**Six-rotor inspection drone for hire fleets**

**Who needs it**
- A rental firm that hires drones out to roof, power-line and site-security crews.
- Units change hands weekly, travel in vans, land hard, and are repaired at the depot.

**Goals**
- Carry a thermal and a daylight camera that look anywhere from level to straight down.
- Looking straight down, an 80° wide view is free of the aircraft.
- Carry 1 kg of payload besides the cameras.
- Fly 0.3 h on a charge with the cameras alone, at about 1,100 W.
- Stay up with full payload if one rotor stops.

**Limits**
- Packed with propellers on: inside a case of 600 × 600 × 450 mm.
- In flight: at most 1.6 m across the propeller tips.
- Take-off mass with payload: at most 9 kg.
- Level landing at 3 g without damage; payload held at 3 g.
- Outdoors, −10 to 40 °C, dusty sites, no flight in rain.

**Must fit**
- The firm's payload plates: 3 mm thick, four M3 holes on 129 × 95 mm.
- The depots' 22.2 V chargers.

**Service**
- Battery changed by hand within a minute.
- A propeller or a whole arm changed with hand tools within 30 minutes.

**Business**
- 150 aircraft a year.
- Selling price about €11,000 with cameras and one battery.
- We are a mid-sized maker with our own machining, sheet cutting, composites, printing and assembly. Outside suppliers cover moulding, casting, forging, extrusion, springs, electronics and surface treatment.

The designer's answer:

## What the aircraft must carry

I estimate 6.5 kg without payload and 7.5 kg with it, or 73.6 N. If one rotor stops, the one opposite must nearly idle, so four rotors carry 73.6 / 4 = 18.4 N each. I want almost double that for control, so each rotor is to give 34 N.

- **Arm:** 34 N × 312 mm from pivot to motor = 10.6 N m.
- **Landing at 3 g:** 7.5 × 9.81 × 3 / 2 = 110 N on each leg.
- **Payload at 3 g:** 30 N.

## Packing a 1.4 m aircraft into a 600 mm case

| Question | Option | At the brief's limits | Result |
|---|---|---|---|
| Arm storage | Fold sideways | An arm meets the next hinge after about 110°; its end is then 329 mm from the centre, so the six need a 635 mm square | Too wide |
| | Unplug | Six power connectors, and loose arms in a hire fleet | Rejected |
| | Fold down | About 530 × 480 × 402 mm | Chosen |
| Propeller | 20 inch | 1,563 mm span is allowed, but arms grow 51 mm and, folded, would end 29 mm below the skids, so the legs must grow too | Not needed for 34 N |
| | 18 inch | 1,411 mm span; folded pods end 22 mm above the floor | Chosen |
| Legs | Fixed, 13° splay | Skids enter the downward view at 32° from plumb | Rejected |
| | Fixed, wider | Clearing 40° puts the skids 486 mm apart, and the legs cross two folded arms | Rejected |
| | Retracting | Legs rise to 85° from plumb | Chosen |
| Battery | Lithium-polymer, about 150 Wh/kg | 0.8 kg heavier; 0.3 h then takes 393 of 400 Wh | No reserve |
| | Lithium-ion, 1.9 kg | 0.3 h takes 330 of 400 Wh | Chosen |

The body is two star-shaped plates, each 2 mm thick and 24 mm apart. Arm hinges sit between them. Battery and computer hang below, and the cameras sit under the nose.

## Hinges that take thrust without loading the lock

The arm's ears press on a ledge 8.6 mm behind the pivot. That gives 10.6 / 0.0086 = 1.23 kN on the ledge and 1.27 kN on the pivot. The 4 mm shoulder screw is in double shear: 1,270 / (2 × 12.6) = 50 MPa. Bending governs: 635 N × 4.6 mm / 6.3 mm³ = 460 MPa, under class 12.9's yield of about 1,100 MPa. The hinge is 7075 aluminium.

A sprung cross pin holds the arm up on the ground. It slides between parallel faces, so it cannot wedge, and two fingers draw it back 6 mm against 3 to 8 N. Its play is at most 0.11 mm at 11 mm from the pivot, which adds 0.06 mm of its own, so the motor can sink about 0.17 × 312 / 11 = 4.8 mm until thrust lifts it.

The bracket passes 34 N × 338 mm = 11.5 N m to the plates as a pair of forces: 11.5 / 0.026 = 440 N in each, shared by four screws.

The carbon arm tube is 21 mm outside and 19 mm inside. At the sleeve's end it sees 34 × 276 × 10.5 / 3,149 = 31 MPa.

## Rotors and pods

At 340 rpm/V the motor gives 9.55 / 340 = 0.028 N m per ampere. The controller's 29 A limit gives 0.81 N m, against an estimated 0.8 N m at full thrust. That is too close to show 34 N: thrust must be measured, and a shortfall needs a finer propeller pitch or a stronger motor. Hover with payload needs about 0.29 N m, against a rating of 0.5. Two 5 × 11 × 5 mm bearings carry the shaft, and a clip below them takes the lift.

I build the motor round a bought stator, so that its 23.4 mm foot fits between pod sides 24 mm apart. Flat pod plates need no mould, which serves the price. The speed controller lies on a finned aluminium floor in the open air, for work at 40 °C.

## Legs that lock when down

A small gearmotor turns an M4 screw, and its nut swings the leg. Lifting needs about 0.3 N m. The screw's 0.05 N m, at 25 % efficiency, pulls 112 N at 8.5 mm, or 0.95 N m. The stroke is 19.2 mm: 27 turns at 200 rpm, about 8 s.

With the leg down, the nut runs on over a toe on the leg. Landing force acts 74 mm outboard of the pivot: 110 × 74 / 13 = 630 N goes through toe, nut and guide slots, and none through the screw.

## Cameras

A 0.2 N m servo tilts both cameras through a 1:1 link. About 50 g sitting 10 mm off the axis needs 0.005 N m. Two 3 × 7 × 3 mm bearings carry the cradle, and four rubber mounts carry its yoke.

## Materials and processes at 150 a year

| Pieces | Material | Process | What it asks |
|---|---|---|---|
| Body, pod, deck and bay plates | G10 laminate | Routed | Flat outlines, relieved tabs |
| Hinge brackets, root sleeves, leg sockets | 7075-T6 | Milled | Pivot bores cut in line |
| Retract frames | 6061-T6 | Milled | Open motor bed |
| Motor bases, bell caps | 6061-T6 | Turned, then drilled or milled | Round seats |
| Tube clamp halves | 6061-T6 | Laser-cut, drilled | One profile |
| Spacers, washers, knobs | 6061-T6 | Turned | Bar diameters |
| Hangers | 6061-T6 | Sawn, drilled | Plain blocks |
| Covers, nose housing, hood, tees, camera yoke and cradle | PA12 | Nylon powder printing | 2 mm walls on covers |
| Blades | PA6-GF30 | Injection moulding | Blunt edges |
| Barrel nuts | Phosphor bronze | Turned, cross-tapped | Plain cylinder |
| Skid caps | EPDM rubber | Moulded | Simple bore |

The price decides for G10 over carbon sheet. It adds an estimated 0.15 kg, which the mass limit allows. Printed covers avoid tooling; only the blades, 900 of each hand a year, justify injection moulds.

Carbon tubes, stators, bearings, battery, controllers, radio, computer and cameras are bought.

## Leads through moving joints

Each arm tube holds two AWG16 wires and a signal pair. They pass below the pivot through a rubber grommet, with slack for folding. The battery lead is tied to a saddle on the rear cover, which takes the pull of unplugging.

## Assembly and depot work

Hinges, spacers, power board and leg drives go on the bottom plate first. Arms, nose and avionics follow, then bay, computer, radio, legs and cameras. The top plate closes the body. Propellers and battery come last.

A propeller comes off with two screws. For an arm, four screws free the controller's floor, the leads unplug, and the pivot bolt comes out. The leads stay with the body.

## Check against the brief

The model that follows doesn't yet have the leg switches asked for below, and they hold up its release.

- **Case:** met, about 530 × 480 × 402 mm of 600 × 600 × 450 mm.
- **Span:** met, 1,411 of 1,600 mm.
- **Mass:** met by estimate, 7.5 of 9 kg; to be weighed.
- **Flight time and power:** to be tested. 0.3 h at 1,100 W uses 83 % of the charge; payload shortens it.
- **Camera travel:** met, level to 90° down.
- **Clear view:** met. The front radio whip comes nearest, 45° from plumb against the 40° needed. It is rigid and straight, because one with a knuckle could be swung towards the cameras, to 39°, and just enter the view. The rear whip has a knuckle, but stays 45° from plumb however it is swung.
- **Payload:** four M3 posts on 129 × 95 mm, met; through the 3 mm plate, M3 × 8 screws reach 5 mm into 7 mm threads; 1 kg at 3 g to be tested.
- **One rotor stopped:** thrust suffices, as 18.4 N takes about 0.43 of 0.81 N m. Control isn't shown: only the two rotors beside the stopped one can lift its side, and both turn the same way, so levelling also yaws the aircraft. The flight controller needs a mode that gives up heading, to be worked out, then tested.
- **3 g landing:** missed until the leg switches are in, since the aircraft can come down on a leg that isn't locked. With both legs locked, to be tested. The bottom plate should bear about 2.4 m/s, an estimate.
- **Climate and dust:** to be tested. Bearing shields are the motors' only seals.
- **Chargers:** the pack's 22.2 V matches; charging on the depots' units to be tested.
- **Battery change:** two thumb screws and one plug, no tools; time to be tested.
- **Propeller and arm change:** hand tools suffice; time to be tested.
- **150 a year:** the processes suit it; capacity to be tested.
- **Price:** not costed; parts and labour must be summed against €11,000 before release. Flat plates, G10 and printed covers serve it.

Weak spots, all still open:
- The leg drive is unproven. A leg that stays up would tip the aircraft on landing with its blades turning. The drive must pass a cycling test in dust and at −10 °C, and a switch that senses each nut fully over its toe must tell the pilot before landing if a leg isn't locked down. Still to be worked out are the switch's seat at the end of the nut's slot, its seal against dust, its lead and an input on the flight controller.
- With glass plates, an arm tip rises an estimated 10 mm at full thrust. Whether this upsets the flight controller must be worked out; if so, the plates must be stiffer.
- The battery plug is rated for 120 A. The supply is sized for 83 A continuously, but all six controllers at their limit draw 176 A, so bursts and flight with one rotor stopped need a heating test, and a larger plug if it fails. A hot plug can burn a hand or cut the power in flight, so the flight controller reads the current on the power board and holds the total to 83 A, and to 120 A in bursts or with a rotor stopped; this costs some climb.

design.py (build123d, millimetres) builds the pieces and their assembly, and ends with product, the parts list, where each made piece names the folder of its shop programs. Its other words: bodies: what moves as one, the first standing still; joins: how the copies of a body hold; joints: a tree, each at 0 in the pose drawn; stops: copies that meet at the end of a range; loops: pins that close a linkage; couples: gears, screws, belts and cables; followers: pushed along until they touch; springs: their two ends; order: each copy with the way it comes from, and how far; show: about six seconds of the product at work; carries: the load of its use; yearly: how many are made in a year; spec: the ratings, loads, sizes and flows of such a product; drives: what moves each axis; tools: tool points with their payload; balances: it walks, flies, swims or balances; harnesses: wires and cables with their ends, holds and runs, cut to length; tolerances: datums, sizes and fits that matter, by piece. Part 1 of 4:

FILE: design.py
"""Industrial hexacopter: folding arms and blades, retracting legs, tilting camera head. The nose points to -y."""
from math import atan, cos, pi, radians, sin, tan

from build123d import *


# ---- Stock and fasteners
PLATE, THIN = 2, 1.5  # laminate sheet
WALL = 2  # printed covers
TUBE_D, SKID_D, TUBE_WALL = 21, 13, 1
TUBE_SEAT = TUBE_D + 0.05  # a sliding fit until the clamp is drawn shut
CLEAR = {2: 2.4, 2.5: 2.8, 3: 3.4}  # clearance holes by thread
PITCH = {2: 0.4, 2.5: 0.45, 3: 0.5, 4: 0.7}
BUTTON_HEAD = {2.5: (4.7, 1.4, 1.5), 3: (5.7, 1.65, 2), 4: (7.6, 2.2, 2.5)}  # ISO 7380: across, high, key
CAP_HEAD = {2: (3.8, 2, 1.5), 2.5: (4.5, 2.5, 2), 3: (5.5, 3, 2.5)}  # ISO 4762
LOCKNUT, PLAIN_WASHER = (5.5, 2.4, 4), (3.2, 7, 0.5)  # ISO 10511 M3: flats, hexagon, overall; ISO 7089 M3
SHOULDER_HEAD, SHOULDER_THREAD = (7, 2, 2), 5  # ground 4 mm shoulder, M3 end
THIN_NUT = (7, 2)  # ISO 4035 M4: flats, height
RIVET, RIVET_HEAD, RIVET_HOLE = (2.5, 3), (4.4, 1.5), 2.6  # diameter, grip; across, high
TAB_PLAY, TAB_RELIEF = 0.1, 2.2  # tabs in routed slots
LEAD_IN, FORK_LEAD_IN = 0.3, 0.4
M3_RELIEF = (1.15, 1.3)  # behind a turned thread: root radius, width

# ---- Centre body
ARM_COUNT = 6
BOTTOM_Z, GAP = 351, 24
FLOOR_Z = BOTTOM_Z + PLATE
TOP_Z = FLOOR_Z + GAP
ROOF_Z = TOP_Z + PLATE
STAR = [(166, 18, 3), (148, 20, 20), (117, 38, 15)]  # half of one ray: radius, half width, corner
HINGE_WINDOW = (147, 12, 17)  # radius, length, width
VENT = (85, 29, 28, 18, 20)  # x, y, length, width, slant
SPARE_HOLES, SPARE_HOLE_D = [(x, 99) for x in (-28, -20, 20, 28)], 2.8
SPACER_D, SPACER_THREAD = 6, 9
STANDOFF_FLATS, STUD = 5.5, 6  # steel M3 standoffs
RAY_SPACER, LEG_SPACER = (119, 18), (114, 12)  # radius and half pitch on the slanted and the side rays
HANGER_X, HANGER_Y, HANGER_PITCH = 66.5, 53.5, 19
CUP_WASHER = [(1.6, 0), (4, 0), (4, 1), (3.5, 2.2), (3, 2.2), (3, 1), (1.6, 1)]
HANGER = (7, 27, 8)
COVER_PEG, COVER_PEG_D = (113, 36), 3
SIDE_COVER_H, COVER_CREASE = GAP - 0.2, 2
LEAD_WINDOW = (20, 12, 11.5)  # the battery lead passes the rear cover: wide, high, centre
SADDLE, SADDLE_TIE = (106, 119, 8, 7.8), (111, 5.5, 2.5)  # and is tied to it: from, to, half width, height; radius, tunnel, bridge
GROMMET_AT, GROMMET = (-81, -66), (11, 14, 17)  # bore, groove, flange
LEG_LEAD_HOLE = (59, -25, 8)  # x, y, diameter
TIE_R, TIE_SLOT = 104, (5, 2.5, 9)  # length, width, pitch
LEG_TIE, BAY_TIE = (56, -50), (-26, -88, 135)  # x, y, heading
COVER_R, COVER_H, COVER_SCREW_R = 72, 11, 65
HATCH_R = 53  # opening under the cover
FRONT_HATCH = (-83, 50, 35)  # y, width, length
PUCK_R, PUCK_H, PUCK_SCREW_R = 20.5, 12, 16.5
NOSE_Y, NOSE_HALF, NOSE_LENGTH, NOSE_BACK = -138, 54, 93, -101
NOSE_SCREWS = [(-46, -162), (0, -224), (46, -162)]
NOSE_LEAD_SLOT = (-45, -152, 22, 7)  # x, y, length, width

# ---- Avionics
POST_PITCH, BOARD_LIFT, POST_H = 45, 2.5, 11
POWER_BOARD_T, BOARD_T, INSULATOR_T = 2, 1.6, 0.5
POWER_APOTHEM, POWER_TONGUE = 52, (24.5, 82)  # half width and end of the battery inlet
INLET_SCREWS = [(-20, 73), (20, 73)]
POWER_Z = FLOOR_Z + BOARD_LIFT
DECK_Z = POWER_Z + POWER_BOARD_T + POST_H
DECK_HALF, DECK_FRONT, DECK_SLOT = 27, -100, (-42, 36, 22)
AUTOPILOT, AUTOPILOT_PAD = (38, 54, 13), 1.5
AUTOPILOT_Z = DECK_Z + THIN + AUTOPILOT_PAD
LEG_CONTROLLER = (47, 32, 9.5)
RECEIVER, RECEIVER_AT = (30, 18, 7), (88, 34)
AERIAL_AT, AERIAL_TUBE, AERIAL_GROMMET = (98, 52), (3.5, 5, 70), (5, 7, 10)  # one aerial hangs under each side, clear of the plates
AERIAL_TOP = FLOOR_Z + 2.5
GNSS = (25, 25, 8)
COMPASS, COMPASS_Y, COMPASS_Z = (20, 16, 5), -206, BOTTOM_Z + 2  # in the nose, 280 from the battery inlet
NOSE_DRAIN = (0, -219)
REGULATOR, REGULATOR_Y, REGULATOR_Z = (72, 52), -162, 355
REGULATOR_HOLES = [(x, y) for x in (-32, 32) for y in (-22, 22)]

# ---- Arm hinge; x and z count from the pivot
PIVOT_R, PIVOT_Z, PIVOT_D = 173, FLOOR_Z + GAP / 2, 4
PIVOT_SEAT, PIVOT_BORE = PIVOT_D, PIVOT_D + 0.02  # reamed for the shoulder screw, in the fixed and in the turning part
PIVOT_WASHER, WASHER_SEAT = (4.1, 8, 1), (7.92, 0.5)  # acetal, pressed half way into the turning part
DIHEDRAL, FOLD = 6, 90
BRACKET_BACK, BRACKET_WALL, BRACKET_HALF, BRACKET_INSIDE = -39, 6, 15, 10
STOP = 7  # the ledge that takes the thrust lies this far under and behind the pivot
BRACKET_SIDE = [(BRACKET_BACK, -GAP / 2), (-STOP, -GAP / 2), (-STOP, -STOP, 2.5), (STOP, -STOP, 6.9), (STOP, 8), (3, GAP / 2), (BRACKET_BACK, GAP / 2)]
BRACKET_SCREWS = [(x, y) for x in (-35.5, -17) for y in (-12.5, 12.5)]
BRACKET_WINDOW = (-26.5, 0, 9, 13)  # x, z, length, height
BRACKET_CORNER, BRACKET_THREAD = 3.5, 6.5
WIRE_CHANNEL, WIRE_FLOOR, WIRE_HOLE = 13, -10.5, (-5, 10)  # hole: z, diameter
LOCK_X, LOCK_Z, LOCK_D, LOCK_TRAVEL = -11, 4.5, 4, 6  # the spring holds the pin against the end of its slot
LOCK_SLOT_W = LOCK_D + 0.06
LOCK_BAND = 0.02  # plus or minus, from stop face to land and from ledge to slot
GUIDE_D, GUIDE_L, GUIDE_SEAT, GUIDE_HOLE = 2, 28, 1.98, 2.2  # ISO 2338 dowel: pressed in the lock pin, free in the bracket
LOCK_SPRING = dict(wire=0.5, outer=3.8, active_coils=20, free_length=24)
LOCK_SPRING_FITTED = LOCK_X - LOCK_D / 2 - BRACKET_BACK - BRACKET_WALL
KNOB_D, KNOB_L, KNOB_CHAMFER, KNOB_Y = 10, 5, 1.2, BRACKET_HALF + 0.3
LOCK_END = KNOB_Y + KNOB_L - 0.5

# ---- Root sleeve and leg socket; x runs along the tube from the pivot
BARREL_D, SLIT = 24, 2
LUG_HALF, LUG_DEPTH, LUG_BLEND, LUG_SCREW_Z = 5, 17.5, 5, -14.3
LUG_SEAT = (4.8, LUG_HALF - 1)  # spot face of the clamp screw: diameter, y
SLEEVE_START, SLEEVE_SEAT, SLEEVE_END = 8, 16, 36
SLEEVE_PEG, SLEEVE_SCREW, SLEEVE_LUG = 21, 29, 21
SLEEVE_WAY, SLEEVE_FLAT = 13, 14.5  # wire bore, and the outer end of the flat that meets the stops
SLEEVE_THROAT = [(0, -5), (13.5, -5, 3.5), (13.5, 5, 3.5), (0, 5)]  # room for the wires to bend
TAIL_HALF, EAR_GAP = 9.4, 14  # with its washers, 0.2 narrower than the bracket
LAND_X, LAND_Z = (-6.5, -13), LOCK_Z - LOCK_D / 2 - 0.02  # parallel to the lock slot, so that the pin cannot wedge
SOCKET_START, SOCKET_SEAT, SOCKET_END = 25, 28, 54
SOCKET_PEG, SOCKET_SCREW = 35, 46
TONGUE_HALF, TONGUE_H = 8.9, 11  # with its washers, 0.2 narrower than the frame

# ---- Motor pod; x runs along the arm from the pivot
MOTOR_X, MOTOR_Z = 312, 9
ARM_TUBE_END = 269
POD_INSIDE = 24
POD_SIDE = [(243.5, -16.5, 3), (325, -16.5, 25), (345, -2, 12), (345, 12.5, 3), (336, 12.5), (334, 11.5, 3), (277, 11.5, 5), (269, 16.5, 4), (243.5, 16.5, 3)]
CLAMP_X, CLAMP_BOLT_Z = (248, 264), 13
CLAMP_T, CLAMP_H, CLAMP_GAP = 6.35, 32, 1
POD_DOWEL, DOWEL_SEAT, DOWEL_HOLE = (2.5, 6), 2.48, 2.55  # ISO 2338: clocks the pod, and keeps it on the tube
POD_SPACERS, POD_SPACER_D, POD_SPACER_THREAD = [(341, 8.3), (315.5, -12.5)], 5, 7
POD_SLOTS = [(256, 0, 15, 5, 90), (326, -1.5, 17, 5.5, 35)]  # x, z, length, width, angle
MOTOR_PLATE, MOTOR_TABS, TAB = (-28, 15), (-20, 0), 9  # from the motor's axis
POD_FLOOR, POD_FLOOR_Z, POD_FLOOR_T, FLOOR_SCREWS = (-39, 0), -16.3, 6, (-25, -3)
FLOOR_GROOVE, FLOOR_GROOVES = (3.2, 4.5, 4.4), 4  # between its cooling fins: width, depth, pitch
FLOOR_RAIL = (POD_INSIDE - (FLOOR_GROOVES - 1) * FLOOR_GROOVE[2] - FLOOR_GROOVE[0]) / 2
ESC, ESC_X, ESC_Z = (34, 15, 7), 295, POD_FLOOR_Z + POD_FLOOR_T
BULLET, BULLET_PITCH, BULLET_Z = (3.5, 6), 5, 4.2  # the controller's sockets for supply and phases

# ---- Motor; z counts from its foot
MOTOR_D, MOTOR_H = 50, 26
FOOT_D, FOOT_H, FOOT_FLATS, FOOT_CIRCLE = 31, 3, 23.4, 25  # four M3 on a 25 mm circle
FLANGE_TOP, POST_D, POST_TOP = 5.5, 15, 21
BEARING_685, BEARING_683 = (5, 6.9, 7.3, 11, 5), (3, 4.3, 4.7, 7, 3)  # bore, inner ring, outer ring's bore, outside, width
BEARING_Z, LAND_D = (2.5, 16), 9
BEARING_SPACER = (BEARING_685[0] + 0.1, LAND_D - 0.6, BEARING_Z[1] - BEARING_Z[0] - BEARING_685[4])  # bore, outside, length
BEARING_BAND = 0.02  # plus or minus, on that spacer's length
BASE_SLOT, BASE_SLOTS = (19, 11, 5), 6  # for the leads and for cooling: radius, length, width
STATOR_D, STATOR_Z, STATOR_H, STATOR_SLOTS, AIR_GAP = 42, 9, 10, 18, 0.5
TOOTH_W, COIL_R, COIL_W = 3, (13, 19.4), (4.2, 6.2)  # a coil widens outward with its slots
RING_BORE, RING_Z, POLES = 46, (6.2, 24.5), 16  # bore and poles
POLE_NOTCH = (0.7, 1)  # depth, width
CAP_UNDERSIDE, ADAPTER_D, ADAPTER_TOP = 22.5, 23, 35
SHAFT_D, SHAFT_END, PILOT_D, PILOT_H = 5, 0.1, 7, 2.5
CLIP, CLIP_GROOVE = (3.2, 7, 0.6), 0.7  # DIN 6799: groove, outside, thickness; width of the groove
CLIP_WELL, SHAFT_SHIM = 19, 0.3  # room to push the clip on from the side; the shim is chosen to take up the end play
CLIP_TOP = BEARING_Z[0] - SHAFT_SHIM

# ---- Propeller, 18 x 6.5 inch
PROP_D, PROP_PITCH = 457, 165
BLADE_PIVOT, HUB_SCREW_R, HUB_W = 19, 7.5, 14
HUB_BAR_T, HUB_PLATE_T, HUB_BLOCK_L = 3.42, 2.66, 22  # bar and plate are stock gauges
HUB_BLOCK_T, ROOT_T, WASHER_T = 6, 4.4, 0.5
DISC_SPRING = (4.2, 8, 0.2, 0.45)  # DIN 2093 C 8: bore, outside, thickness, free height
SPRING_GAP = HUB_BLOCK_T - ROOT_T - 2 * WASHER_T  # two in series press with 36 N
ROOT_HOLE, STRAP_HOLE, ROOT_SHOULDER, GATE_FLAT = 4.2, 4.1, 12, -6.7
BLADE_Z = ADAPTER_TOP + HUB_BAR_T + WASHER_T + ROOT_T / 2
HUB_TOP = ADAPTER_TOP + HUB_BAR_T + HUB_BLOCK_T + HUB_PLATE_T
BLADE_ROWS = [  # radius, leading edge, trailing edge, thickness, share of the full twist
    (22, 5, -5, 4, 0), (26, 6, -6, 4, 0), (31, 7, -7.5, 4, 0.08), (38, 8.5, -12, 4, 0.4), (46, 10.5, -18, 3.9, 0.72),
    (54, 12.3, -24, 3.8, 0.92), (62, 13, -27, 3.7, 1), (72, 13, -26, 3.5, 1), (85, 12.6, -23.6, 3.3, 1), (102, 12, -21, 3, 1),
    (122, 11.2, -18.6, 2.7, 1), (145, 10.2, -16.2, 2.4, 1), (168, 9.2, -14, 2.1, 1), (190, 8.2, -12.2, 1.8, 1),
    (207, 7.4, -11, 1.6, 1), (219, 6.2, -10.2, 1.4, 1), (PROP_D / 2 - 0.2, 1.5, -9.5, 1.2, 1)]
AEROFOIL = [(0, 0), (0.08, 0.6), (0.22, 0.95), (0.4, 0.97), (0.6, 0.74), (0.8, 0.4), (1, 0)]  # share of chord, of thickness
BLADE_LAND, CAMBER = 0.8, 0.035  # blunt edges let the melt fill
BLADE_FOLD = 100
ROTOR_PHASE = (100, 83, 92, 89, 88, 87)  # blades against their arm

# ---- Legs; x and z of the retract count from its pivot
LEG_X, LEG_Z, SPLAY, RETRACT = 109, 334, 13, 72
SKID_L, SKID_CAP = 370, (24, 31, 26.5)  # cap: diameter, length, depth of its bore
SKID_Z = SKID_CAP[0] / 2
LEG_L = (LEG_Z - SKID_Z) / cos(radians(SPLAY))
TEE_WALL, TEE_L, TEE_SEAT, TEE_TOP, TEE_EAR = 2.2, 44, 8, 33, (-14.8, 28, 9, 9)  # ear, ahead of the leg: y, z, diameter, width
TEE_BOLT_Z, TEE_BOLT_SEAT, TEE_SLIT_Z, BOLT_BOSS, BOLT_HOLE = 15, 14.5, 20, 8, 3.1  # a bolt through the leg keeps the skid in line
TEE_BOSS = SKID_D / 2 + TEE_WALL + 0.8
RETRACT_BOTTOM, RETRACT_END = -8, 21
RETRACT_SIDE = [(-38, 17), (-38, 2), (-24, 2, 4), (-20, RETRACT_BOTTOM, 3), (7, RETRACT_BOTTOM, 6), (RETRACT_END, 2, 3), (RETRACT_END, 17)]
RETRACT_HALF, RETRACT_INSIDE, RETRACT_POCKET, RETRACT_MOUTH = 15, 9.5, (-13.5, 17.3), 8
RETRACT_CORNER, RETRACT_THREAD, BED_RELIEF = 2.5, 8, 5
RETRACT_WALL_Z = 4.3  # the outer wall ends here, clear of the raised leg
SCREW_Z, LEAD_SCREW_D, LEAD_SCREW_L = 8.5, 4, 47  # screw, nut, guide and toe run in PTFE grease
GEARMOTOR, GEARMOTOR_FACE, BED_END = (24, 12, 10), -22.5, -16  # N20
THRUST_BEARING, THRUST_RACE, END_PLAY = (4, 9, 4), 1.2, 0.1  # F4-9M carries the rising leg: bore, outside, height
RETRACT_SCREWS, SET_SCREW_X = [(-29, -11), (-29, 11)], -34.5
BARREL_NUT_D, BARREL_NUT_L = 8, 29
NUT_DOWN, NUT_UP = 13, -SCREW_Z * tan(radians(RETRACT / 2))  # with the leg down, the nut runs on over its toe and locks it
FORK_L, FORK_W, FORK_GAP, FORK_GAP_END = 12.5, 14, 7, 11
TOE_X, TOE_Z, HEEL_X, HEEL_T, HEEL_ROOT = 15.3, SCREW_Z - BARREL_NUT_D / 2 - 0.04, -17, 3, 18
FORK_ANGLE = 180 - SPLAY - RETRACT / 2

# ---- Battery bay, computer and radio
BAY_X, BAY_FRONT, BAY_BACK = 70, -68, 100
BASE_Z, BASE_FRONT, BASE_BACK = 234, -80, 66
BASE_TOP = BASE_Z + PLATE
SHELF_Z, BULKHEAD_Y = 287, -63.5
BAY_SIDE = [(-56, BASE_TOP), (60, BASE_TOP), (60, 266, 10), (BAY_BACK, 286, 6), (BAY_BACK, 315, 6), (70, BOTTOM_Z), (18, BOTTOM_Z), (18, 334, 3),
            (-18, 334, 3), (-18, BOTTOM_Z), (BAY_FRONT, BOTTOM_Z), (BAY_FRONT, 288, 2), (-56, 286, 4)]
BAY_WINDOW = (6, 312, 104, 26)  # y, z, length, height
SHELF_TABS, BULKHEAD_TABS, BAY_TAB = (-38, 50), (302, 328), 14
BULKHEAD_Z = (288.5, 342.5)
LOW_HANGER_X, LOW_HANGER_Y = BAY_X - WALL - HANGER[0] / 2, 38
BATTERY, BATTERY_LID = (133, 150, 46.5), (80, 130, 11.5)  # 24 cells of 21700 take 129.3 x 140.3 x 43.1; their protection lies on top
BATTERY_BOSS, BATTERY_BOSS_AT = (42, 18, 22), (38, 32)  # holds the socket, behind the cells; x, z
BATTERY_CONTACTS = (16, 6.5, 1.5, 4)  # of the SB50: pitch, width, thickness, depth behind the mouth
PULL_STRAP = (-20, 64, 26, 20, 1.2)  # x, span, reach, width, thickness
TOP_PAD = (20, 50, 5)  # squeezed to 4
FRONT_PAD, FRONT_PAD_Z, FRONT_PAD_FITTED = (100, 30, 3), 316, 2  # foam
SIDE_PAD, SIDE_PAD_Z = (80, 6, 4), 329  # squeezed to 3.5
BATTERY_BACK = BULKHEAD_Y + PLATE + FRONT_PAD_FITTED + BATTERY[1]
GATE, GATE_Z = (8, 12), 301
GATE_Y = BATTERY_BACK + GATE[0] / 2
HOOD_HALF, HOOD_H, HOOD_CORNER = 62, 27, 10
GRILLE_R, GRILLE_SLOT, GRILLE_SPOKE = (16, 31, 46), 6, 8
COMPUTER, COMPUTER_FEET, COMPUTER_LIFT = (116, 104, 11), (96, 84), 3
FAN, FAN_PITCH, FAN_SINK = (80, 10), 71.5, 2.5
FAN_Z = COMPUTER_LIFT + COMPUTER[2]
M12_AT = (-57, 249)  # x, z
ETHERNET_Z = 244
RANGEFINDER, RANGEFINDER_Y, RANGEFINDER_PITCH = (38, 13, 16), -69.5, 28
HOOK_X, HOOK_W, HOOK_PITCH, HOOK_SCREW_Y = 53, 38, 22, 9
HOOK_SIDE = [(0, 0), (0, -22, 1), (9, -22, 1), (9, -15, 1), (4, -15, 1), (4, -6, 1), (14, -6, 1), (14, 0)]
HOOK_STOP = (13.5, 15.5, 8)  # side stops in the groove, for the tongues of a payload's 3 mm plate: from, to, reach
PAYLOAD_POST_H, PAYLOAD_THREAD = 12, 7  # that plate is screwed to four posts, and leaves this gap for the fan's air
RADIO_X, RADIO_PLATE, RADIO_HALF, RADIO_Z = -BAY_X - PLATE, 3, 32, 188
RADIO_SIDE = [(-3, 0), (-3, 74), (-33, 74, 8), (-44, 56, 12), (-44, 0)]  # from the bay's side and the radio's floor
RADIO_FLANGE = (55, 47, 76)  # half length, from, to
RADIO_MODULE, ANTENNA_X, ANTENNA_Y = (16, 54, 58), -27, 20
RADIO_LIFT, RADIO_SCREW_SINK = WALL + 0.5, 3
RADIO_SCREWS = [(y, z) for y in (-23, 23) for z in (12, 36)]  # from the module's underside
SINK_X, SINK_BASE, SINK_L, SINK_FIN, SINK_FINS = ANTENNA_X + RADIO_MODULE[0] / 2, 3, 42, (16, 1.6, 7), 6  # fin: height, thickness, pitch
RADIO_RIB = (19, 27.5, 68)  # beside the fins: from, to, top
SMA_D, SMA_PITCH, SMA_END, SMA_GRIP = 6.35, 25.4 / 36, -6, 4.5  # 1/4-36; the antenna seats on the socket's end, clear of the floor
ANTENNA_STUB, WHIP_L = 21, 68
WHIP_POSE = (107, 46)  # of the rear whip: heading, angle from plumb

# ---- Camera head; y and z count from the tilt axis
TILT_Y, TILT_Z, TILT = -200, 308, 90
CHEEK_X, CHEEK_T, CHEEK_R = 18, 3, 13
YOKE_BACK = 68
TILT_SEAT = BEARING_683[3] + 0.03  # reamed, with room for retaining compound
YOKE_SIDE = [(0, -CHEEK_R), (48, -CHEEK_R, 10), (YOKE_BACK, -6, 2), (YOKE_BACK, CHEEK_R), (0, CHEEK_R)]
DAMPER, DAMPERS = (8, 8), [(x, y) for x in (-26, 26) for y in (36, 60)]
YOKE_TOP = BOTTOM_Z - WALL - DAMPER[1] - TILT_Z
YOKE_FLANGE_T = 3
SERVO, SERVO_Y, SERVO_SHAFT_Y, SERVO_HOLES = (19, 20, 8.5), 47.5, 42, 25.2
SERVO_RIB, SERVO_TAB_T, SERVO_FACE = 5, 1.2, 11
CRANK, CRANK_X, LINK_W = 9, 15, 5.4
CRANK_OFFSET = CRANK * sin(radians(45))
THERMAL, THERMAL_BACK, LENS = 21, 11, (20, -21)  # lens: diameter, front
DAYLIGHT, DAYLIGHT_AT = 19, (-6, -20.2)
CRADLE_HALF, CRADLE_TOP = 14, 13.5
CAMERA_BOARD = (26, 22)

X, Y, Z = Vector(1, 0, 0), Vector(0, 1, 0), Vector(0, 0, 1)
CUT = Mode.SUBTRACT
SIDES = (-1, 1)
ON_FLOOR = (Align.CENTER, Align.CENTER, Align.MIN)

# ---- Sockets of the boards, with their nets from pin 1 on
VOLTS, ARM_AMPS, AUX_AMPS = 22.2, 13.5, 1.5
ARM_SOCKET_R, SIGNAL_SOCKET, SIGNAL_SIDES = 44, (48.5, 13), (-1, -1, 1, 1, -1, 1)
TERMINAL_X, TERMINAL_Y = 8.5, INLET_SCREWS[0][1]
THROTTLE_SOCKET, AUX_SOCKET_Y = (-1.25, -24), -46
THROTTLE_PINS = ["+5V_MAIN", "+5V_MAIN", "GND", "THROTTLE5", "THROTTLE4", "THROTTLE3", "CURRENT", "VOLTAGE", "THROTTLE2", "THROTTLE1", "THROTTLE6", "GND"]
VIDEO_PINS = ["+5V_HEAD", "DAYLIGHT", "THERMAL", "GND"]
HUB_SOCKETS = {"supply": ("J1", ["AUX", "GND"]), "flight controller": ("J2", ["+5V_SPARE", "+5V_SPARE", "TILT", "GEAR", "TX", "RX", "GND", "GND"]),
               "legs": ("J3", ["LEGS", "GEAR", "GND"]), "radio": ("J4", ["+12V_RADIO", "GND"]), "computer": ("J5", ["+12V", "TX", "RX", "DAYLIGHT", "THERMAL", "GND"]),
               "servo": ("J6", ["+5V_SERVO", "TILT", "GND"]), "cameras": ("J7", VIDEO_PINS)}
CAMERA_SOCKETS = {"feed": ("J1", VIDEO_PINS), "thermal": ("J2", ["+3V3", "THERMAL", "GND"]), "daylight": ("J3", ["+5V_HEAD", "DAYLIGHT", "GND"])}
CAMERA_WAYS = {"feed": 4, "thermal": 5, "daylight": 3}  # JST SH; with two empty ways, the 3.3 V core's plug enters no 5 V socket

# ---- Sockets of the bought units: plug, mouth, way out
PLUGS = {"SB50": (0, 35.5, 16, 15), "JST GH": (1.25, 1.3, 4.2, 3)}  # width a pin, more width, height, depth
AUTOPILOT_SOCKETS = {"throttle": ("JST GH 12", (-7.5, -AUTOPILOT[1] / 2, 3.5), -Y), "hub": ("JST GH 8", (9, -AUTOPILOT[1] / 2, 3.5), -Y),
                     "gnss": ("JST GH 5", (-AUTOPILOT[0] / 2, -8, 8), -X), "receiver": ("JST GH 3", (AUTOPILOT[0] / 2, 8, 3.5), X),
                     "compass": ("JST GH 4", (AUTOPILOT[0] / 2, -8, 3.5), X)}
LEG_SOCKETS = {"hub": ("JST GH 3", (13, -LEG_CONTROLLER[1] / 2, 3.5), -Y),
               "right": ("JST GH 2", (LEG_CONTROLLER[0] / 2, 8, 3.5), X), "left": ("JST GH 2", (-LEG_CONTROLLER[0] / 2, 8, 3.5), -X)}
BATTERY_SOCKETS = {"main": ("SB50", (BATTERY_BOSS_AT[0], BATTERY[1] / 2 + BATTERY_BOSS[1], BATTERY_BOSS_AT[1]), Y)}
ESC_SOCKETS = {"throttle": ("JST GH 2", (1 - ESC[0] / 2, 0, ESC[2] + 2.5), -X)}
COMPUTER_SOCKETS = {"radio": ("JST GH 4", (-COMPUTER[0] / 2, 0, ETHERNET_Z - BASE_TOP), -X), "fan": ("JST GH 2", (53, -10, COMPUTER_LIFT + COMPUTER[2]), Z),
                    "rangefinder": ("JST GH 4", (0, -COMPUTER_FEET[1] / 2, COMPUTER_LIFT), -Z), "payload": ("JST GH 6", (0, COMPUTER_FEET[1] / 2, COMPUTER_LIFT), -Z)}
RADIO_SOCKETS = {"computer": ("JST GH 4", (RADIO_MODULE[0] / 2, -8, 50), X), "supply": ("JST GH 2", (RADIO_MODULE[0] / 2, 10, 50), X)}


def turned(point, angle):
    """A point of the plan, turned about the centre."""
    x, y, *rest = point
    c, s = cos(radians(angle)), sin(radians(angle))
    return (x * c - y * s, x * s + y * c, *rest)


ARM_ANGLES = [k * 360 // ARM_COUNT for k in range(ARM_COUNT)]
HINGE_SCREWS = [turned((PIVOT_R + x, y), a) for a in ARM_ANGLES for x, y in BRACKET_SCREWS]
FRAME_SPACERS = sorted((turned((RAY_SPACER[0], s * RAY_SPACER[1]), a) for a in ARM_ANGLES if a % 180 for s in SIDES), key=lambda p: (round(p[1]), p[0]))
LEG_SPACERS = [turned((LEG_SPACER[0], s * LEG_SPACER[1]), a) for a in (0, 180) for s in SIDES]
HANGERS = [(sx * HANGER_X, sy * HANGER_Y) for sx in SIDES for sy in SIDES]
LOW_HANGERS = [(sx * LOW_HANGER_X, sy * LOW_HANGER_Y) for sx in SIDES for sy in SIDES]
BAY_SPACERS = [(x, y + s * HANGER_PITCH / 2) for x, y in HANGERS for s in SIDES]
BASE_SCREWS, PAYLOAD_POSTS = ([(sx * LOW_HANGER_X, sy * (LOW_HANGER_Y + s * HANGER_PITCH / 2)) for sx in SIDES for sy in SIDES] for s in SIDES)
POSTS = [(sx * POST_PITCH / 2, sy * POST_PITCH / 2) for sx in SIDES for sy in SIDES]
BOARD_SCREWS = POSTS + INLET_SCREWS
AERIALS = [(s * AERIAL_AT[0], AERIAL_AT[1]) for s in SIDES]
RETRACT_HOLES = [turned((LEG_X + x, y), a) for a in (0, 180) for x, y in RETRACT_SCREWS]
TIE_BRIDGES = [*((*turned((TIE_R, 0), a), a) for a in ARM_ANGLES), *((s * LEG_TIE[0], LEG_TIE[1], 90) for s in SIDES), BAY_TIE]
PEGS = [COVER_PEG, turned((COVER_PEG[0], -COVER_PEG[1]), 60)]
SIDE_COVER_ANGLES, REAR_COVER_ANGLE = (0, 120, 180, 300), 60
COVER_SCREWS = [turned((COVER_SCREW_R, 0), a) for a in ARM_ANGLES]
COMPUTER_SCREWS = [(sx * COMPUTER_FEET[0] / 2, sy * COMPUTER_FEET[1] / 2) for sx in SIDES for sy in SIDES]
FAN_SCREWS = [(sx * FAN_PITCH / 2, sy * FAN_PITCH / 2) for sx in SIDES for sy in SIDES]
MOTOR_SCREWS = [turned((FOOT_CIRCLE / 2, 0), 45 + 90 * k) for k in range(4)]
HOOK_SCREWS = [(sx * HOOK_X + s * HOOK_PITCH / 2, BASE_FRONT + HOOK_SCREW_Y) for sx in SIDES for s in SIDES]
RANGEFINDER_SCREWS = [(s * RANGEFINDER_PITCH / 2, RANGEFINDER_Y) for s in SIDES]
TAIL_SIDE = [(SLEEVE_START, -9), (SLEEVE_START, 7), (-1, 7), turned((LAND_X[0], LAND_Z, 4), -DIHEDRAL), turned((LAND_X[1], LAND_Z, 0.5), -DIHEDRAL),
             (-12.7, 1.5), (-10, -9)]  # the root sleeve's ears


# ======== Features that many pieces share

def outline(corners, plane=Plane.XY):
    """A closed sketch through corners (x, y) or (x, y, radius)."""
    with BuildSketch(plane) as sketch:
        Polygon(*[corner[:2] for corner in corners], align=None)
        for x, y, *radius in corners:
            if radius:
                fillet(sketch.vertices().sort_by_distance((x, y, 0))[0], radius[0])
    return sketch.sketch


def block(xs, ys, zs, mode=Mode.ADD):
    """A pad or pocket between limits; one number is a half width."""
    spans = [sorted(s) if isinstance(s, tuple) else (-s, s) for s in (xs, ys, zs)]
    with Locations(tuple(lo for lo, hi in spans)):
        Box(*(hi - lo for lo, hi in spans), align=Align.MIN, mode=mode)


def boss(d, at, way, length, mode=Mode.ADD):
    with Locations(Plane(at, z_dir=way)):
        Cylinder(d / 2, length, align=ON_FLOOR, mode=mode)


def bore(d, at, way, depth):
    boss(d, at, way, depth, CUT)


def lead_in(d, at, way):
    """The chamfer at the mouth of a bore."""
    with Locations(Plane(at, z_dir=way)):
        Cone(d / 2 + LEAD_IN, d / 2 - LEAD_IN, 2 * LEAD_IN, align=ON_FLOOR, mode=CUT)


def fork_mouth(half, plane):
    """The section of the chamfers that lead in between two cheeks."""
    return outline([(-half - FORK_LEAD_IN, 0), (half + FORK_LEAD_IN, 0), (half - FORK_LEAD_IN, 2 * FORK_LEAD_IN), (FORK_LEAD_IN - half, 2 * FORK_LEAD_IN)], plane)


def washer_seats(half_width):
    """The pivot's washers stay in the turning part; its bolt comes from +y."""
    d, depth = WASHER_SEAT
    for s in SIDES:
        bore(d, (0, s * half_width, 0), -s * Y, depth)
    lead_in(PIVOT_BORE, (0, half_width - depth, 0), -Y)


def circles(d, places):
    with Locations(*places):
        Circle(d / 2, mode=CUT)


def window(x, y, length, width, corner=2, angle=0):
    with Locations((x, y)):
        RectangleRounded(length, width, corner, rotation=angle, mode=CUT)


def slot(x, y, length, width, angle=0, mode=CUT):
    with Locations((x, y)):
        SlotOverall(length, width, rotation=angle, mode=mode)


def tabs(places, half_width, length, reach):
    """Tabs on both long edges of a plate, with the cutter's relief at their roots."""
    for x in places:
        with Locations((x, 0)):
            Rectangle(length, 2 * (half_width + reach))
        circles(TAB_RELIEF, [(x + sx * (length + TAB_RELIEF) / 2, sy * half_width) for sx in SIDES for sy in SIDES])


def tab_slot(x, y, length, thickness, angle=0):
    slot(x, y, length + thickness + TAB_PLAY, thickness + TAB_PLAY, angle)


def lathe(section):
    """A body of revolution from its half section (r, z)."""
    with BuildPart() as part:
        revolve(outline(section, Plane.XZ), Axis.Z)
    return part.part


def ring(inside, outside, length):
    with BuildPart() as part:
        Cylinder(outside / 2, length, align=ON_FLOOR)
        Hole(inside / 2)
    return part.part


def star():
    ray = [(r, -y, c) for r, y, c in reversed(STAR)] + STAR
    return outline([turned(corner, a) for a in ARM_ANGLES for corner in ray])


# ======== Centre body

def make_bottom_plate():
    with BuildPart() as part:
        with BuildSketch():
            add(star())
            circles(CLEAR[2.5], HINGE_SCREWS)
            circles(CLEAR[3], FRAME_SPACERS + LEG_SPACERS + BAY_SPACERS + BOARD_SCREWS + RETRACT_HOLES)
            circles(CLEAR[3], [turned(peg, a) for a in (*SIDE_COVER_ANGLES, REAR_COVER_ANGLE) for peg in PEGS])
            circles(GROMMET[1], [GROMMET_AT])
            circles(AERIAL_GROMMET[1], AERIALS)
            x, y, d = LEG_LEAD_HOLE
            circles(d, [(-x, y), (x, y)])
            length, width, pitch = TIE_SLOT
            with Locations(*[Pos(x, y) * Rot(0, 0, a) for x, y, a in TIE_BRIDGES]), GridLocations(0, pitch, 1, 2):
                SlotOverall(length, width, mode=CUT)
        extrude(amount=PLATE)
    return part.part


def make_top_plate():
    with BuildPart() as part:
        with BuildSketch():
            add(star())
            add(outline([turned((HATCH_R, 0, 6), a) for a in ARM_ANGLES]), mode=CUT)
            window(0, *FRONT_HATCH)
            radius, length, width = HINGE_WINDOW
            with PolarLocations(radius, ARM_COUNT):
                RectangleRounded(length, width, 2, mode=CUT)
            x, y, length, width, slant = VENT
            for sx in SIDES:
                for sy in SIDES:
                    window(sx * x, sy * y, length, width, 3, sx * sy * slant)
            circles(CLEAR[2.5], HINGE_SCREWS)
            circles(CLEAR[3], FRAME_SPACERS + LEG_SPACERS + BAY_SPACERS)
            circles(4.2, COVER_SCREWS)  # M3 press nuts
            circles(SPARE_HOLE_D, SPARE_HOLES)
        extrude(amount=PLATE)
    return part.part


def make_frame_spacer():
    with BuildPart() as part:
        Cylinder(SPACER_D / 2, GAP, align=ON_FLOOR)
        bore(3, (0, 0, 0), Z, SPACER_THREAD)
        bore(3, (0, 0, GAP), -Z, SPACER_THREAD)
    return part.part


def make_cup_washer():
    return lathe(CUP_WASHER)


def make_side_cover():
    """Closes one scallop between the plates, and stands on two pegs."""
    (end_r, end_y, _), (knee_r, knee_y, _) = STAR[1:]
    face = [(end_r, end_y), (knee_r, knee_y, COVER_CREASE)]
    back = [(knee_r - 1.5, knee_y - 1.5, COVER_CREASE + WALL), (end_r - 5, end_y + 0.5), (end_r - 5, BRACKET_HALF + 0.3), (end_r, BRACKET_HALF + 0.3)]
    far = lambda side: [turned((r, -y, *c), 60) for r, y, *c in reversed(side)]
    with BuildPart() as part:
        extrude(outline(face + far(face) + far(back) + back), SIDE_COVER_H, dir=Z)
        for x, y in PEGS:
            boss(7, (x, y, 0), Z, SIDE_COVER_H)
            boss(COVER_PEG_D, (x, y, 0), -Z, PLATE - 0.2)
            bore(4, (x, y, GAP), -Z, GAP - WALL)
    return part.part


def make_rear_cover():
    """The battery lead is tied to its saddle, which takes the pull when the pack is unplugged."""
    (wide, high, centre), (start, end, half, top), (tie_r, tunnel, bridge) = LEAD_WINDOW, SADDLE, SADDLE_TIE
    with BuildPart() as part:
        add(make_side_cover())
        with BuildSketch(Plane.YZ.rotated((0, 0, 30))):
            with Locations((0, centre)):
                RectangleRounded(wide, high, 3)
        extrude(amount=PIVOT_R, mode=CUT)
        with Locations(Rot(0, 0, 30)):
            block((start, end), half, (0, top))
            block((tie_r - tunnel / 2, tie_r + tunnel / 2), half, (0, top - bridge), CUT)
    return part.part


def make_top_cover():
    with BuildPart() as part:
        extrude(outline([turned((COVER_R, 0, 4), a) for a in ARM_ANGLES]), COVER_H, dir=Z)
        chamfer(part.edges().group_by(Axis.Z)[-1], 0.6)
        with BuildSketch():
            RegularPolygon(COVER_R - WALL / cos(pi / 6), 6)
            circles(9, [turned((COVER_SCREW_R + 1, 0), a) for a in ARM_ANGLES])
        extrude(amount=COVER_H - WALL, mode=CUT)
        with Locations(*[(x, y, COVER_H) for x, y in COVER_SCREWS]):
            CounterBoreHole(CLEAR[3] / 2, 3.1, 1.5)
        with GridLocations(2 * PUCK_SCREW_R, 0, 2, 1):
            Hole(1.3)
        block(3.5, (0, 16), (0, COVER_H), CUT)  # the antenna's lead
    return part.part


def make_antenna_puck():
    with BuildPart() as part:
        extrude(outline([turned((PUCK_R, 0, 3), 45 * k) for k in range(8)]), PUCK_H, dir=Z)
        fillet(part.edges().group_by(Axis.Z)[-1], 1)
        block(GNSS[0] / 2 + 0.3, GNSS[1] / 2 + 0.3, (0, PUCK_H - WALL), CUT)
        for s in SIDES:
            bore(1.8, (s * PUCK_SCREW_R, 0, 0), Z, 7)
    return part.part


def nose_plan(inset=0):
    with BuildSketch() as sketch:
        with Locations((0, NOSE_Y)):
            Ellipse(NOSE_HALF - inset, NOSE_LENGTH - inset)
            Rectangle(2 * NOSE_HALF, NOSE_LENGTH, align=(Align.CENTER, Align.MIN), mode=CUT)
    return sketch.sketch


def nose_deck():
    """The nose's plan with the tongue that laps the centre plate."""
    with BuildSketch() as sketch:
        add(nose_plan())
        add(outline([(-NOSE_HALF, NOSE_Y), (NOSE_HALF, NOSE_Y), (NOSE_HALF, NOSE_BACK, 6), (-NOSE_HALF, NOSE_BACK, 6)]))
        circles(CLEAR[3], FRAME_SPACERS[:2])
    return sketch.sketch


def make_nose_housing():
    high = ROOF_Z - BOTTOM_Z
    with BuildPart() as part:
        with BuildSketch():
            add(nose_deck())
            slot(*NOSE_LEAD_SLOT, 90)
            circles(CLEAR[3], [(x, TILT_Y + y) for x, y in DAMPERS])
            circles(3, [NOSE_DRAIN])
        extrude(amount=-WALL)
        extrude(nose_plan() - nose_plan(WALL), high, dir=Z)
        for x, y in NOSE_SCREWS:
            boss(11, (x, y, high), -Z, 9)
            bore(4, (x, y, high), -Z, 7)
        for x, y in REGULATOR_HOLES:
            boss(5.5, (x, REGULATOR_Y + y, 0), Z, REGULATOR_Z - BOTTOM_Z)
            bore(1.8, (x, REGULATOR_Y + y, -WALL), Z, high)
        with Locations((0, COMPASS_Y)):
            block(COMPASS[0] / 2, COMPASS[1] / 2, (0, COMPASS_Z - BOTTOM_Z))
    return part.part


def make_nose_lid():
    with BuildPart() as part:
        with BuildSketch():
            add(nose_deck())
            circles(CLEAR[3], NOSE_SCREWS)
        extrude(amount=THIN)
    return part.part


def make_avionics_deck():
    with BuildPart() as part:
        with BuildSketch():
            add(outline([(-DECK_HALF, DECK_FRONT, 4), (DECK_HALF, DECK_FRONT, 4), (DECK_HALF, DECK_HALF, 4), (-DECK_HALF, DECK_HALF, 4)]))
            window(0, *DECK_SLOT, 4)
            circles(CLEAR[3], POSTS)
        extrude(amount=THIN)
    return part.part


def power_board_corners():
    half, end = POWER_TONGUE
    corner = POWER_APOTHEM / cos(pi / 6)
    root = corner - half * tan(pi / 6)
    return [(half, root), (half, end), (-half, end), (-half, root), turned((corner, 0), 150), turned((corner, 0), 210),
            (-8, 8 * tan(pi / 6) - corner), (8, 8 * tan(pi / 6) - corner), turned((corner, 0), 330), turned((corner, 0), 30)]


def make_power_board():
    with BuildPart() as part:
        with BuildSketch():
            add(outline(power_board_corners()))
            circles(3.2, BOARD_SCREWS)
        extrude(amount=POWER_BOARD_T)
    return part.part


def make_board_insulator():
    """Keeps the sockets' pins off the bottom plate"""
    with BuildPart() as part:
        with BuildSketch():
            add(outline(power_board_corners()))
            circles(SPACER_D + 0.4, BOARD_SCREWS)
        extrude(amount=INSULATOR_T)
    return part.part


def make_regulator_board():
    with BuildPart() as part:
        with BuildSketch():
            Rectangle(*REGULATOR)
            circles(2.7, REGULATOR_HOLES)
        extrude(amount=BOARD_T)
    return part.part


def make_camera_board():
    with BuildPart() as part:
        Box(*CAMERA_BOARD, BOARD_T, align=ON_FLOOR)
    return part.part


# ======== Arm hinge

def make_hinge_bracket():
    inner_wall = BRACKET_BACK + BRACKET_WALL
    with BuildPart() as part:
        with BuildSketch(Plane.XZ):
            add(outline(BRACKET_SIDE))
            window(*BRACKET_WINDOW)
            slot(LOCK_X - LOCK_TRAVEL / 2, LOCK_Z, LOCK_TRAVEL + LOCK_SLOT_W, LOCK_SLOT_W)
            circles(PIVOT_SEAT, [(0, 0)])
        extrude(amount=BRACKET_HALF, both=True)
        for half, floor in ((BRACKET_INSIDE, -STOP), (WIRE_CHANNEL / 2, WIRE_FLOOR)):
            pocket = [(inner_wall, -half, BRACKET_CORNER), (2 * STOP, -half), (2 * STOP, half), (inner_wall, half, BRACKET_CORNER)]
            extrude(outline(pocket, Plane.XY.offset(floor)), GAP, dir=Z, mode=CUT)
        block((-STOP, STOP), BRACKET_INSIDE, GAP, CUT)
        extrude(fork_mouth(BRACKET_INSIDE, Plane((STOP, 0, 0), x_dir=Y, z_dir=Z)), GAP, both=True, mode=CUT)
        lead_in(PIVOT_SEAT, (0, BRACKET_HALF, 0), -Y)
        bore(WIRE_HOLE[1], (BRACKET_BACK, 0, WIRE_HOLE[0]), X, BRACKET_WALL + BRACKET_CORNER)
        bore(GUIDE_HOLE, (BRACKET_BACK, 0, LOCK_Z), X, BRACKET_WALL)
        for x, y in BRACKET_SCREWS:
            for s in SIDES:
                bore(2.5, (x, y, s * GAP / 2), -s * Z, BRACKET_THREAD)
    return part.part


def clamp_barrel(start, seat, end, peg, screw):
    """A slit socket for the 21 mm tube, along x, with its clamp lug below and holes for two rivets."""
    with BuildPart() as part:
        with BuildSketch(Plane.YZ.offset(start)) as section:
            Circle(BARREL_D / 2)
            Rectangle(2 * LUG_HALF, LUG_DEPTH, align=(Align.CENTER, Align.MAX))
            fillet(section.vertices().group_by(Axis.Y)[1], LUG_BLEND)
        extrude(amount=end - start)
        bore(TUBE_SEAT, (seat, 0, 0), X, end - seat)
        lead_in(TUBE_SEAT, (end, 0, 0), -X)
        block((start, end), SLIT / 2, (-LUG_DEPTH, 0.5 - TUBE_D / 2), CUT)
        bore(RIVET_HOLE, (peg, -BARREL_D, 0), Y, 2 * BARREL_D)
        bore(2.5, (screw, 0, LUG_SCREW_Z), -Y, BARREL_D)
        bore(CLEAR[2.5], (screw, 0, LUG_SCREW_Z), Y, BARREL_D)
        bore(LUG_SEAT[0], (screw, LUG_SEAT[1], LUG_SCREW_Z), Y, BARREL_D)
    return part.part


def make_root_sleeve():
    """The lock pin slides over the land on top of its ears; the flat below them meets the bracket both spread and folded."""
    level = Plane.XY.rotated((0, DIHEDRAL, 0))
    with BuildPart() as part:
        add(clamp_barrel(SLEEVE_START, SLEEVE_SEAT, SLEEVE_END, SLEEVE_PEG, SLEEVE_SCREW))
        extrude(outline(TAIL_SIDE, Plane.XZ), TAIL_HALF, both=True)
        block((-BARREL_D, SLEEVE_START), EAR_GAP / 2, BARREL_D, CUT)
        block((0, SLEEVE_LUG), BARREL_D, (-LUG_DEPTH, -BARREL_D / 2), CUT)
        with Locations(level):
            block((-BARREL_D, SLEEVE_FLAT), BARREL_D, (-BARREL_D, -STOP), CUT)
        extrude(outline(SLEEVE_THROAT, level.offset(-2)), STOP, dir=-level.z_dir, mode=CUT)
        bore(SLEEVE_WAY, (SLEEVE_START, 0, 0), X, SLEEVE_SEAT)
        bore(PIVOT_BORE, (0, -BARREL_D, 0), Y, 2 * BARREL_D)
        washer_seats(TAIL_HALF)
    return part.part


def make_lock_pin():
    root, relief = M3_RELIEF
    half = [(LOCK_D / 2, KNOB_Y), (root, KNOB_Y), (root, KNOB_Y + relief), (1.5, KNOB_Y + relief), (1.5, LOCK_END - 0.4), (1.1, LOCK_END), (0, LOCK_END)]
    with BuildPart() as part:
        add(lathe([(r, -z) for r, z in reversed(half)] + half))
        bore(GUIDE_SEAT, (-LOCK_D, 0, 0), X, 2 * LOCK_D)
    return part.part


def make_lock_knob():
    r = KNOB_D / 2
    return lathe([(1.5, 0), (r, 0), (r, KNOB_L - KNOB_CHAMFER), (r - KNOB_CHAMFER, KNOB_L), (1.5, KNOB_L)])


def make_lock_spring():
    return ring(LOCK_SPRING["outer"] - 2 * LOCK_SPRING["wire"], LOCK_SPRING["outer"], LOCK_SPRING_FITTED)


def pegged_tube(d, length, *holes):
    """Its cross holes, each (place, diameter), are drilled in one jig and lie parallel."""
    with BuildPart() as part:
        with BuildSketch(Plane.YZ):
            Circle(d / 2)
            Circle(d / 2 - TUBE_WALL, mode=CUT)
        extrude(amount=length)
        for x, hole in holes:
            bore(hole, (x, -d, 0), Y, 2 * d)
    return part.part


def make_arm_tube():
    return pegged_tube(TUBE_D, ARM_TUBE_END - SLEEVE_SEAT, (SLEEVE_PEG - SLEEVE_SEAT, RIVET_HOLE), (CLAMP_X[1] - SLEEVE_SEAT, DOWEL_HOLE))


# ======== Motor pod

def make_clamp_half():
    """Each bolt passes one half and draws on the thread of the other."""
    with BuildPart() as part:
        with BuildSketch():
            with Locations((0, CLAMP_GAP / 2)):
                Rectangle(CLAMP_H, (POD_INSIDE - CLAMP_GAP) / 2, align=(Align.CENTER, Align.MIN))
            circles(TUBE_D, [(0, 0)])
        extrude(amount=CLAMP_T / 2, both=True)
        for d, x in ((CLEAR[2.5], -CLAMP_BOLT_Z), (DOWEL_SEAT, 0), (2.5, CLAMP_BOLT_Z)):
            bore(d, (x, 0, 0), Y, POD_INSIDE)
    return part.part


def make_pod_side():
    with BuildPart() as part:
        with BuildSketch():
            add(outline(POD_SIDE))
            circles(CLEAR[2.5], [(x, s * CLAMP_BOLT_Z) for x in CLAMP_X for s in SIDES] + POD_SPACERS)
            for opening in POD_SLOTS:
                slot(*opening)
            for x in MOTOR_TABS:
                tab_slot(MOTOR_X + x, MOTOR_Z - PLATE / 2, TAB, PLATE)
            circles(CLEAR[2.5], [(MOTOR_X + x, POD_FLOOR_Z + POD_FLOOR_T / 2) for x in FLOOR_SCREWS])
        extrude(amount=THIN)
    return part.part

def make_motor_plate():
    back, front = MOTOR_PLATE
    with BuildPart() as part:
        with BuildSketch():
            with Locations(((back + front) / 2, 0)):
                Rectangle(front - back, POD_INSIDE)
            tabs(MOTOR_TABS, POD_INSIDE / 2, TAB, THIN)
            circles(9, [(0, 0)])
            with PolarLocations(FOOT_CIRCLE / 2, 4, 45):
                Circle(1.6, mode=CUT)
        extrude(amount=PLATE)
    return part.part


def make_pod_floor():
    """The speed controller's heat sink, with its fins in the open; four screws let both out of the pod."""
    width, depth, pitch = FLOOR_GROOVE
    with BuildPart() as part:
        block(POD_FLOOR, POD_INSIDE / 2, (0, POD_FLOOR_T))
        with GridLocations(0, pitch, 1, FLOOR_GROOVES):
            block(POD_FLOOR, width / 2, (0, depth), CUT)
        for x in FLOOR_SCREWS:
            for s in SIDES:
                bore(2.5, (x, s * POD_INSIDE / 2, POD_FLOOR_T / 2), -s * Y, FLOOR_RAIL)
    return part.part


def make_pod_spacer():
    with BuildPart() as part:
        Cylinder(POD_SPACER_D / 2, POD_INSIDE, align=ON_FLOOR)
        bore(2.5, (0, 0, 0), Z, POD_SPACER_THREAD)
        bore(2.5, (0, 0, POD_INSIDE), -Z, POD_SPACER_THREAD)
    return part.part


# ======== Motor

def motor_base_section():
    seat, rim, post = BEARING_685[3] / 2 - 0.005, MOTOR_D / 2 - 0.5, POST_D / 2 - 0.02
    low, land = BEARING_Z[0], (BEARING_Z[0] + BEARING_685[4], BEARING_Z[1])
    return [(CLIP_WELL / 2, 0), (FOOT_D / 2, 0), (FOOT_D / 2, FOOT_H), (rim - 1.5, FOOT_H), (rim, FOOT_H + 1.5), (rim, FLANGE_TOP),
            (post + 1.5, FLANGE_TOP), (post + 1.5, STATOR_Z), (post, STATOR_Z), (post, POST_TOP - LEAD_IN), (post - LEAD_IN, POST_TOP),
            (seat + LEAD_IN, POST_TOP), (seat, POST_TOP - LEAD_IN), (seat, land[1]), (LAND_D / 2, land[1]), (LAND_D / 2, land[0]),
            (seat, land[0]), (seat, low + LEAD_IN), (seat + LEAD_IN, low), (CLIP_WELL / 2, low)]


def make_motor_base():
    with BuildPart() as part:
        add(lathe(motor_base_section()))
        for s in SIDES:  # the foot goes between the pod's sides
            block(FOOT_D, (s * FOOT_FLATS / 2, s * FOOT_D), (0, FOOT_H), CUT)
        with PolarLocations(FOOT_CIRCLE / 2, 4, 45):
            Hole(1.5)
        radius, length, width = BASE_SLOT
        with BuildSketch(), PolarLocations(radius, BASE_SLOTS):
            SlotOverall(length, width, rotation=90)
        extrude(amount=FLANGE_TOP, mode=CUT)
    return part.part


def bearing_spacer_section():
    inside, outside, length = BEARING_SPACER
    hole, rim, face = inside / 2, outside / 2, BEARING_685[1] / 2
    return [(hole + LEAD_IN, 0), (face, 0), (rim, rim - face), (rim, length - rim + face), (face, length),
            (hole + LEAD_IN, length), (hole, length - LEAD_IN), (hole, LEAD_IN)]


def make_bearing_spacer():
    """Its ends touch only the inner rings of the 685 bearings; the base's land keeps it in line until the shaft is in."""
    return lathe(bearing_spacer_section())


def make_stator_core():
    with BuildPart() as part:
        with BuildSketch():
            Circle(STATOR_D / 2)
            Circle(STATOR_D / 2 - 1.2, mode=CUT)
            with PolarLocations(STATOR_D / 2, STATOR_SLOTS, 180 / STATOR_SLOTS):
                Rectangle(4, 1.8, mode=CUT)
            with PolarLocations(15.5, STATOR_SLOTS):
                Rectangle(9.6, TOOTH_W)
            Circle(12)
            Circle(POST_D / 2, mode=CUT)
        extrude(amount=STATOR_H)
    return part.part


def make_stator_winding():
    (inner, outer), (narrow, wide) = COIL_R, COIL_W
    with BuildPart() as part:
        with BuildSketch(Plane.XY.offset(STATOR_H / 2)), PolarLocations(0, STATOR_SLOTS):
            Polygon((inner, -narrow / 2), (outer, -wide / 2), (outer, wide / 2), (inner, narrow / 2), align=None)
        extrude(amount=STATOR_H / 2 + 2, both=True)
        with PolarLocations(0, STATOR_SLOTS):
            block(COIL_R, TOOTH_W / 2, (0, STATOR_H), CUT)
        with Locations((0, 0, -1.5)):  # the links from coil to coil
            add(ring(25, 28, 1))
    return part.part


def make_magnet_ring():
    inside = STATOR_D + 2 * AIR_GAP
    with BuildPart() as part:
        add(ring(inside, RING_BORE - 0.1, STATOR_H + 1))
        with PolarLocations(inside / 2, POLES):
            Box(2 * POLE_NOTCH[0], POLE_NOTCH[1], STATOR_H + 1, align=ON_FLOOR, mode=CUT)
    return part.part


def make_flux_ring():
    return ring(RING_BORE, MOTOR_D, RING_Z[1] - RING_Z[0])


def bell_cap_section():
    hole, spigot, rim, nose = SHAFT_D / 2 - 0.01, RING_BORE / 2 - 0.02, MOTOR_D / 2, BEARING_685[1] / 2
    return [(hole, POST_TOP), (nose, POST_TOP), (nose, CAP_UNDERSIDE), (spigot - LEAD_IN, CAP_UNDERSIDE), (spigot, CAP_UNDERSIDE + LEAD_IN),
            (spigot, RING_Z[1]), (rim, RING_Z[1]), (rim, MOTOR_H - 1), (rim - 1, MOTOR_H), (ADAPTER_D / 2, MOTOR_H),
            (ADAPTER_D / 2, ADAPTER_TOP), (hole + LEAD_IN, ADAPTER_TOP), (hole, ADAPTER_TOP - LEAD_IN)]


def make_bell_cap():
    with BuildPart() as part:
        add(lathe(bell_cap_section()))
        for s in SIDES:
            bore(3, (s * HUB_SCREW_R, 0, ADAPTER_TOP), -Z, ADAPTER_TOP - CAP_UNDERSIDE)
    return part.part


def make_motor_shaft():
    """Its head holds the bell and centres the hub; a clip in the groove takes the lift."""
    r, groove, head, top = SHAFT_D / 2, CLIP[0] / 2, PILOT_D / 2 - 0.02, ADAPTER_TOP + PILOT_H
    low = CLIP_TOP - CLIP_GROOVE
    return lathe([(0, SHAFT_END), (r - LEAD_IN, SHAFT_END), (r, SHAFT_END + LEAD_IN), (r, low), (groove, low), (groove, CLIP_TOP), (r, CLIP_TOP),
                  (r, ADAPTER_TOP), (head, ADAPTER_TOP), (head, top - LEAD_IN), (head - LEAD_IN, top), (0, top)])


# ======== Propeller

def hub_strap(thickness):
    with BuildPart() as part:
        with BuildSketch():
            SlotCenterToCenter(2 * BLADE_PIVOT, HUB_W)
            circles(3.2, [(s * HUB_SCREW_R, 0) for s in SIDES])
            circles(STRAP_HOLE, [(s * BLADE_PIVOT, 0) for s in SIDES])
            circles(PILOT_D, [(0, 0)])
        extrude(amount=thickness)
    return part.part


def make_hub_bar():
    return hub_strap(HUB_BAR_T)


def make_hub_plate():
    return hub_strap(HUB_PLATE_T)


def make_hub_block():
    with BuildPart() as part:
        with BuildSketch():
            Rectangle(HUB_BLOCK_L, HUB_W)
            circles(3.2, [(s * HUB_SCREW_R, 0) for s in SIDES])
            circles(PILOT_D, [(0, 0)])
        extrude(amount=HUB_BLOCK_T)
    return part.part


def blade_section(row, hand):
    """The upper and lower skin of one station, from leading to trailing edge; hand 1 turns anticlockwise."""
    radius, lead, trail, thick, twist = row
    slope, chord = tan(twist * atan(PROP_PITCH / (2 * pi * radius))), lead - trail

    def point(share, fullness, side):
        y = lead - share * chord
        camber = 4 * CAMBER * twist * chord * share * (1 - share)
        return Vector(radius - BLADE_PIVOT, hand * y, y * slope + camber + side * (BLADE_LAND + (thick - BLADE_LAND) * fullness) / 2)

    return [[point(*p, side) for p in AEROFOIL] for side in (1, -1)]


def blade(hand):
    sections, shares = [], [share for share, _ in AEROFOIL]
    for row in BLADE_ROWS:
        upper, lower = blade_section(row, hand)
        sections.append(Face(Wire([Edge.make_spline(upper, parameters=shares), Edge.make_line(upper[-1], lower[-1]),
                                   Edge.make_spline(lower, parameters=shares), Edge.make_line(lower[0], upper[0])])))
    with BuildPart() as part:
        loft(sections)
        Cylinder(HUB_W / 2, ROOT_T)
        block((-HUB_W, GATE_FLAT), HUB_W, ROOT_T, CUT)  # the gate is trimmed flush here
        Hole(ROOT_HOLE / 2)
    return part.part


def make_blade_ccw():
    return blade(1)


def make_blade_cw():
    return blade(-1)
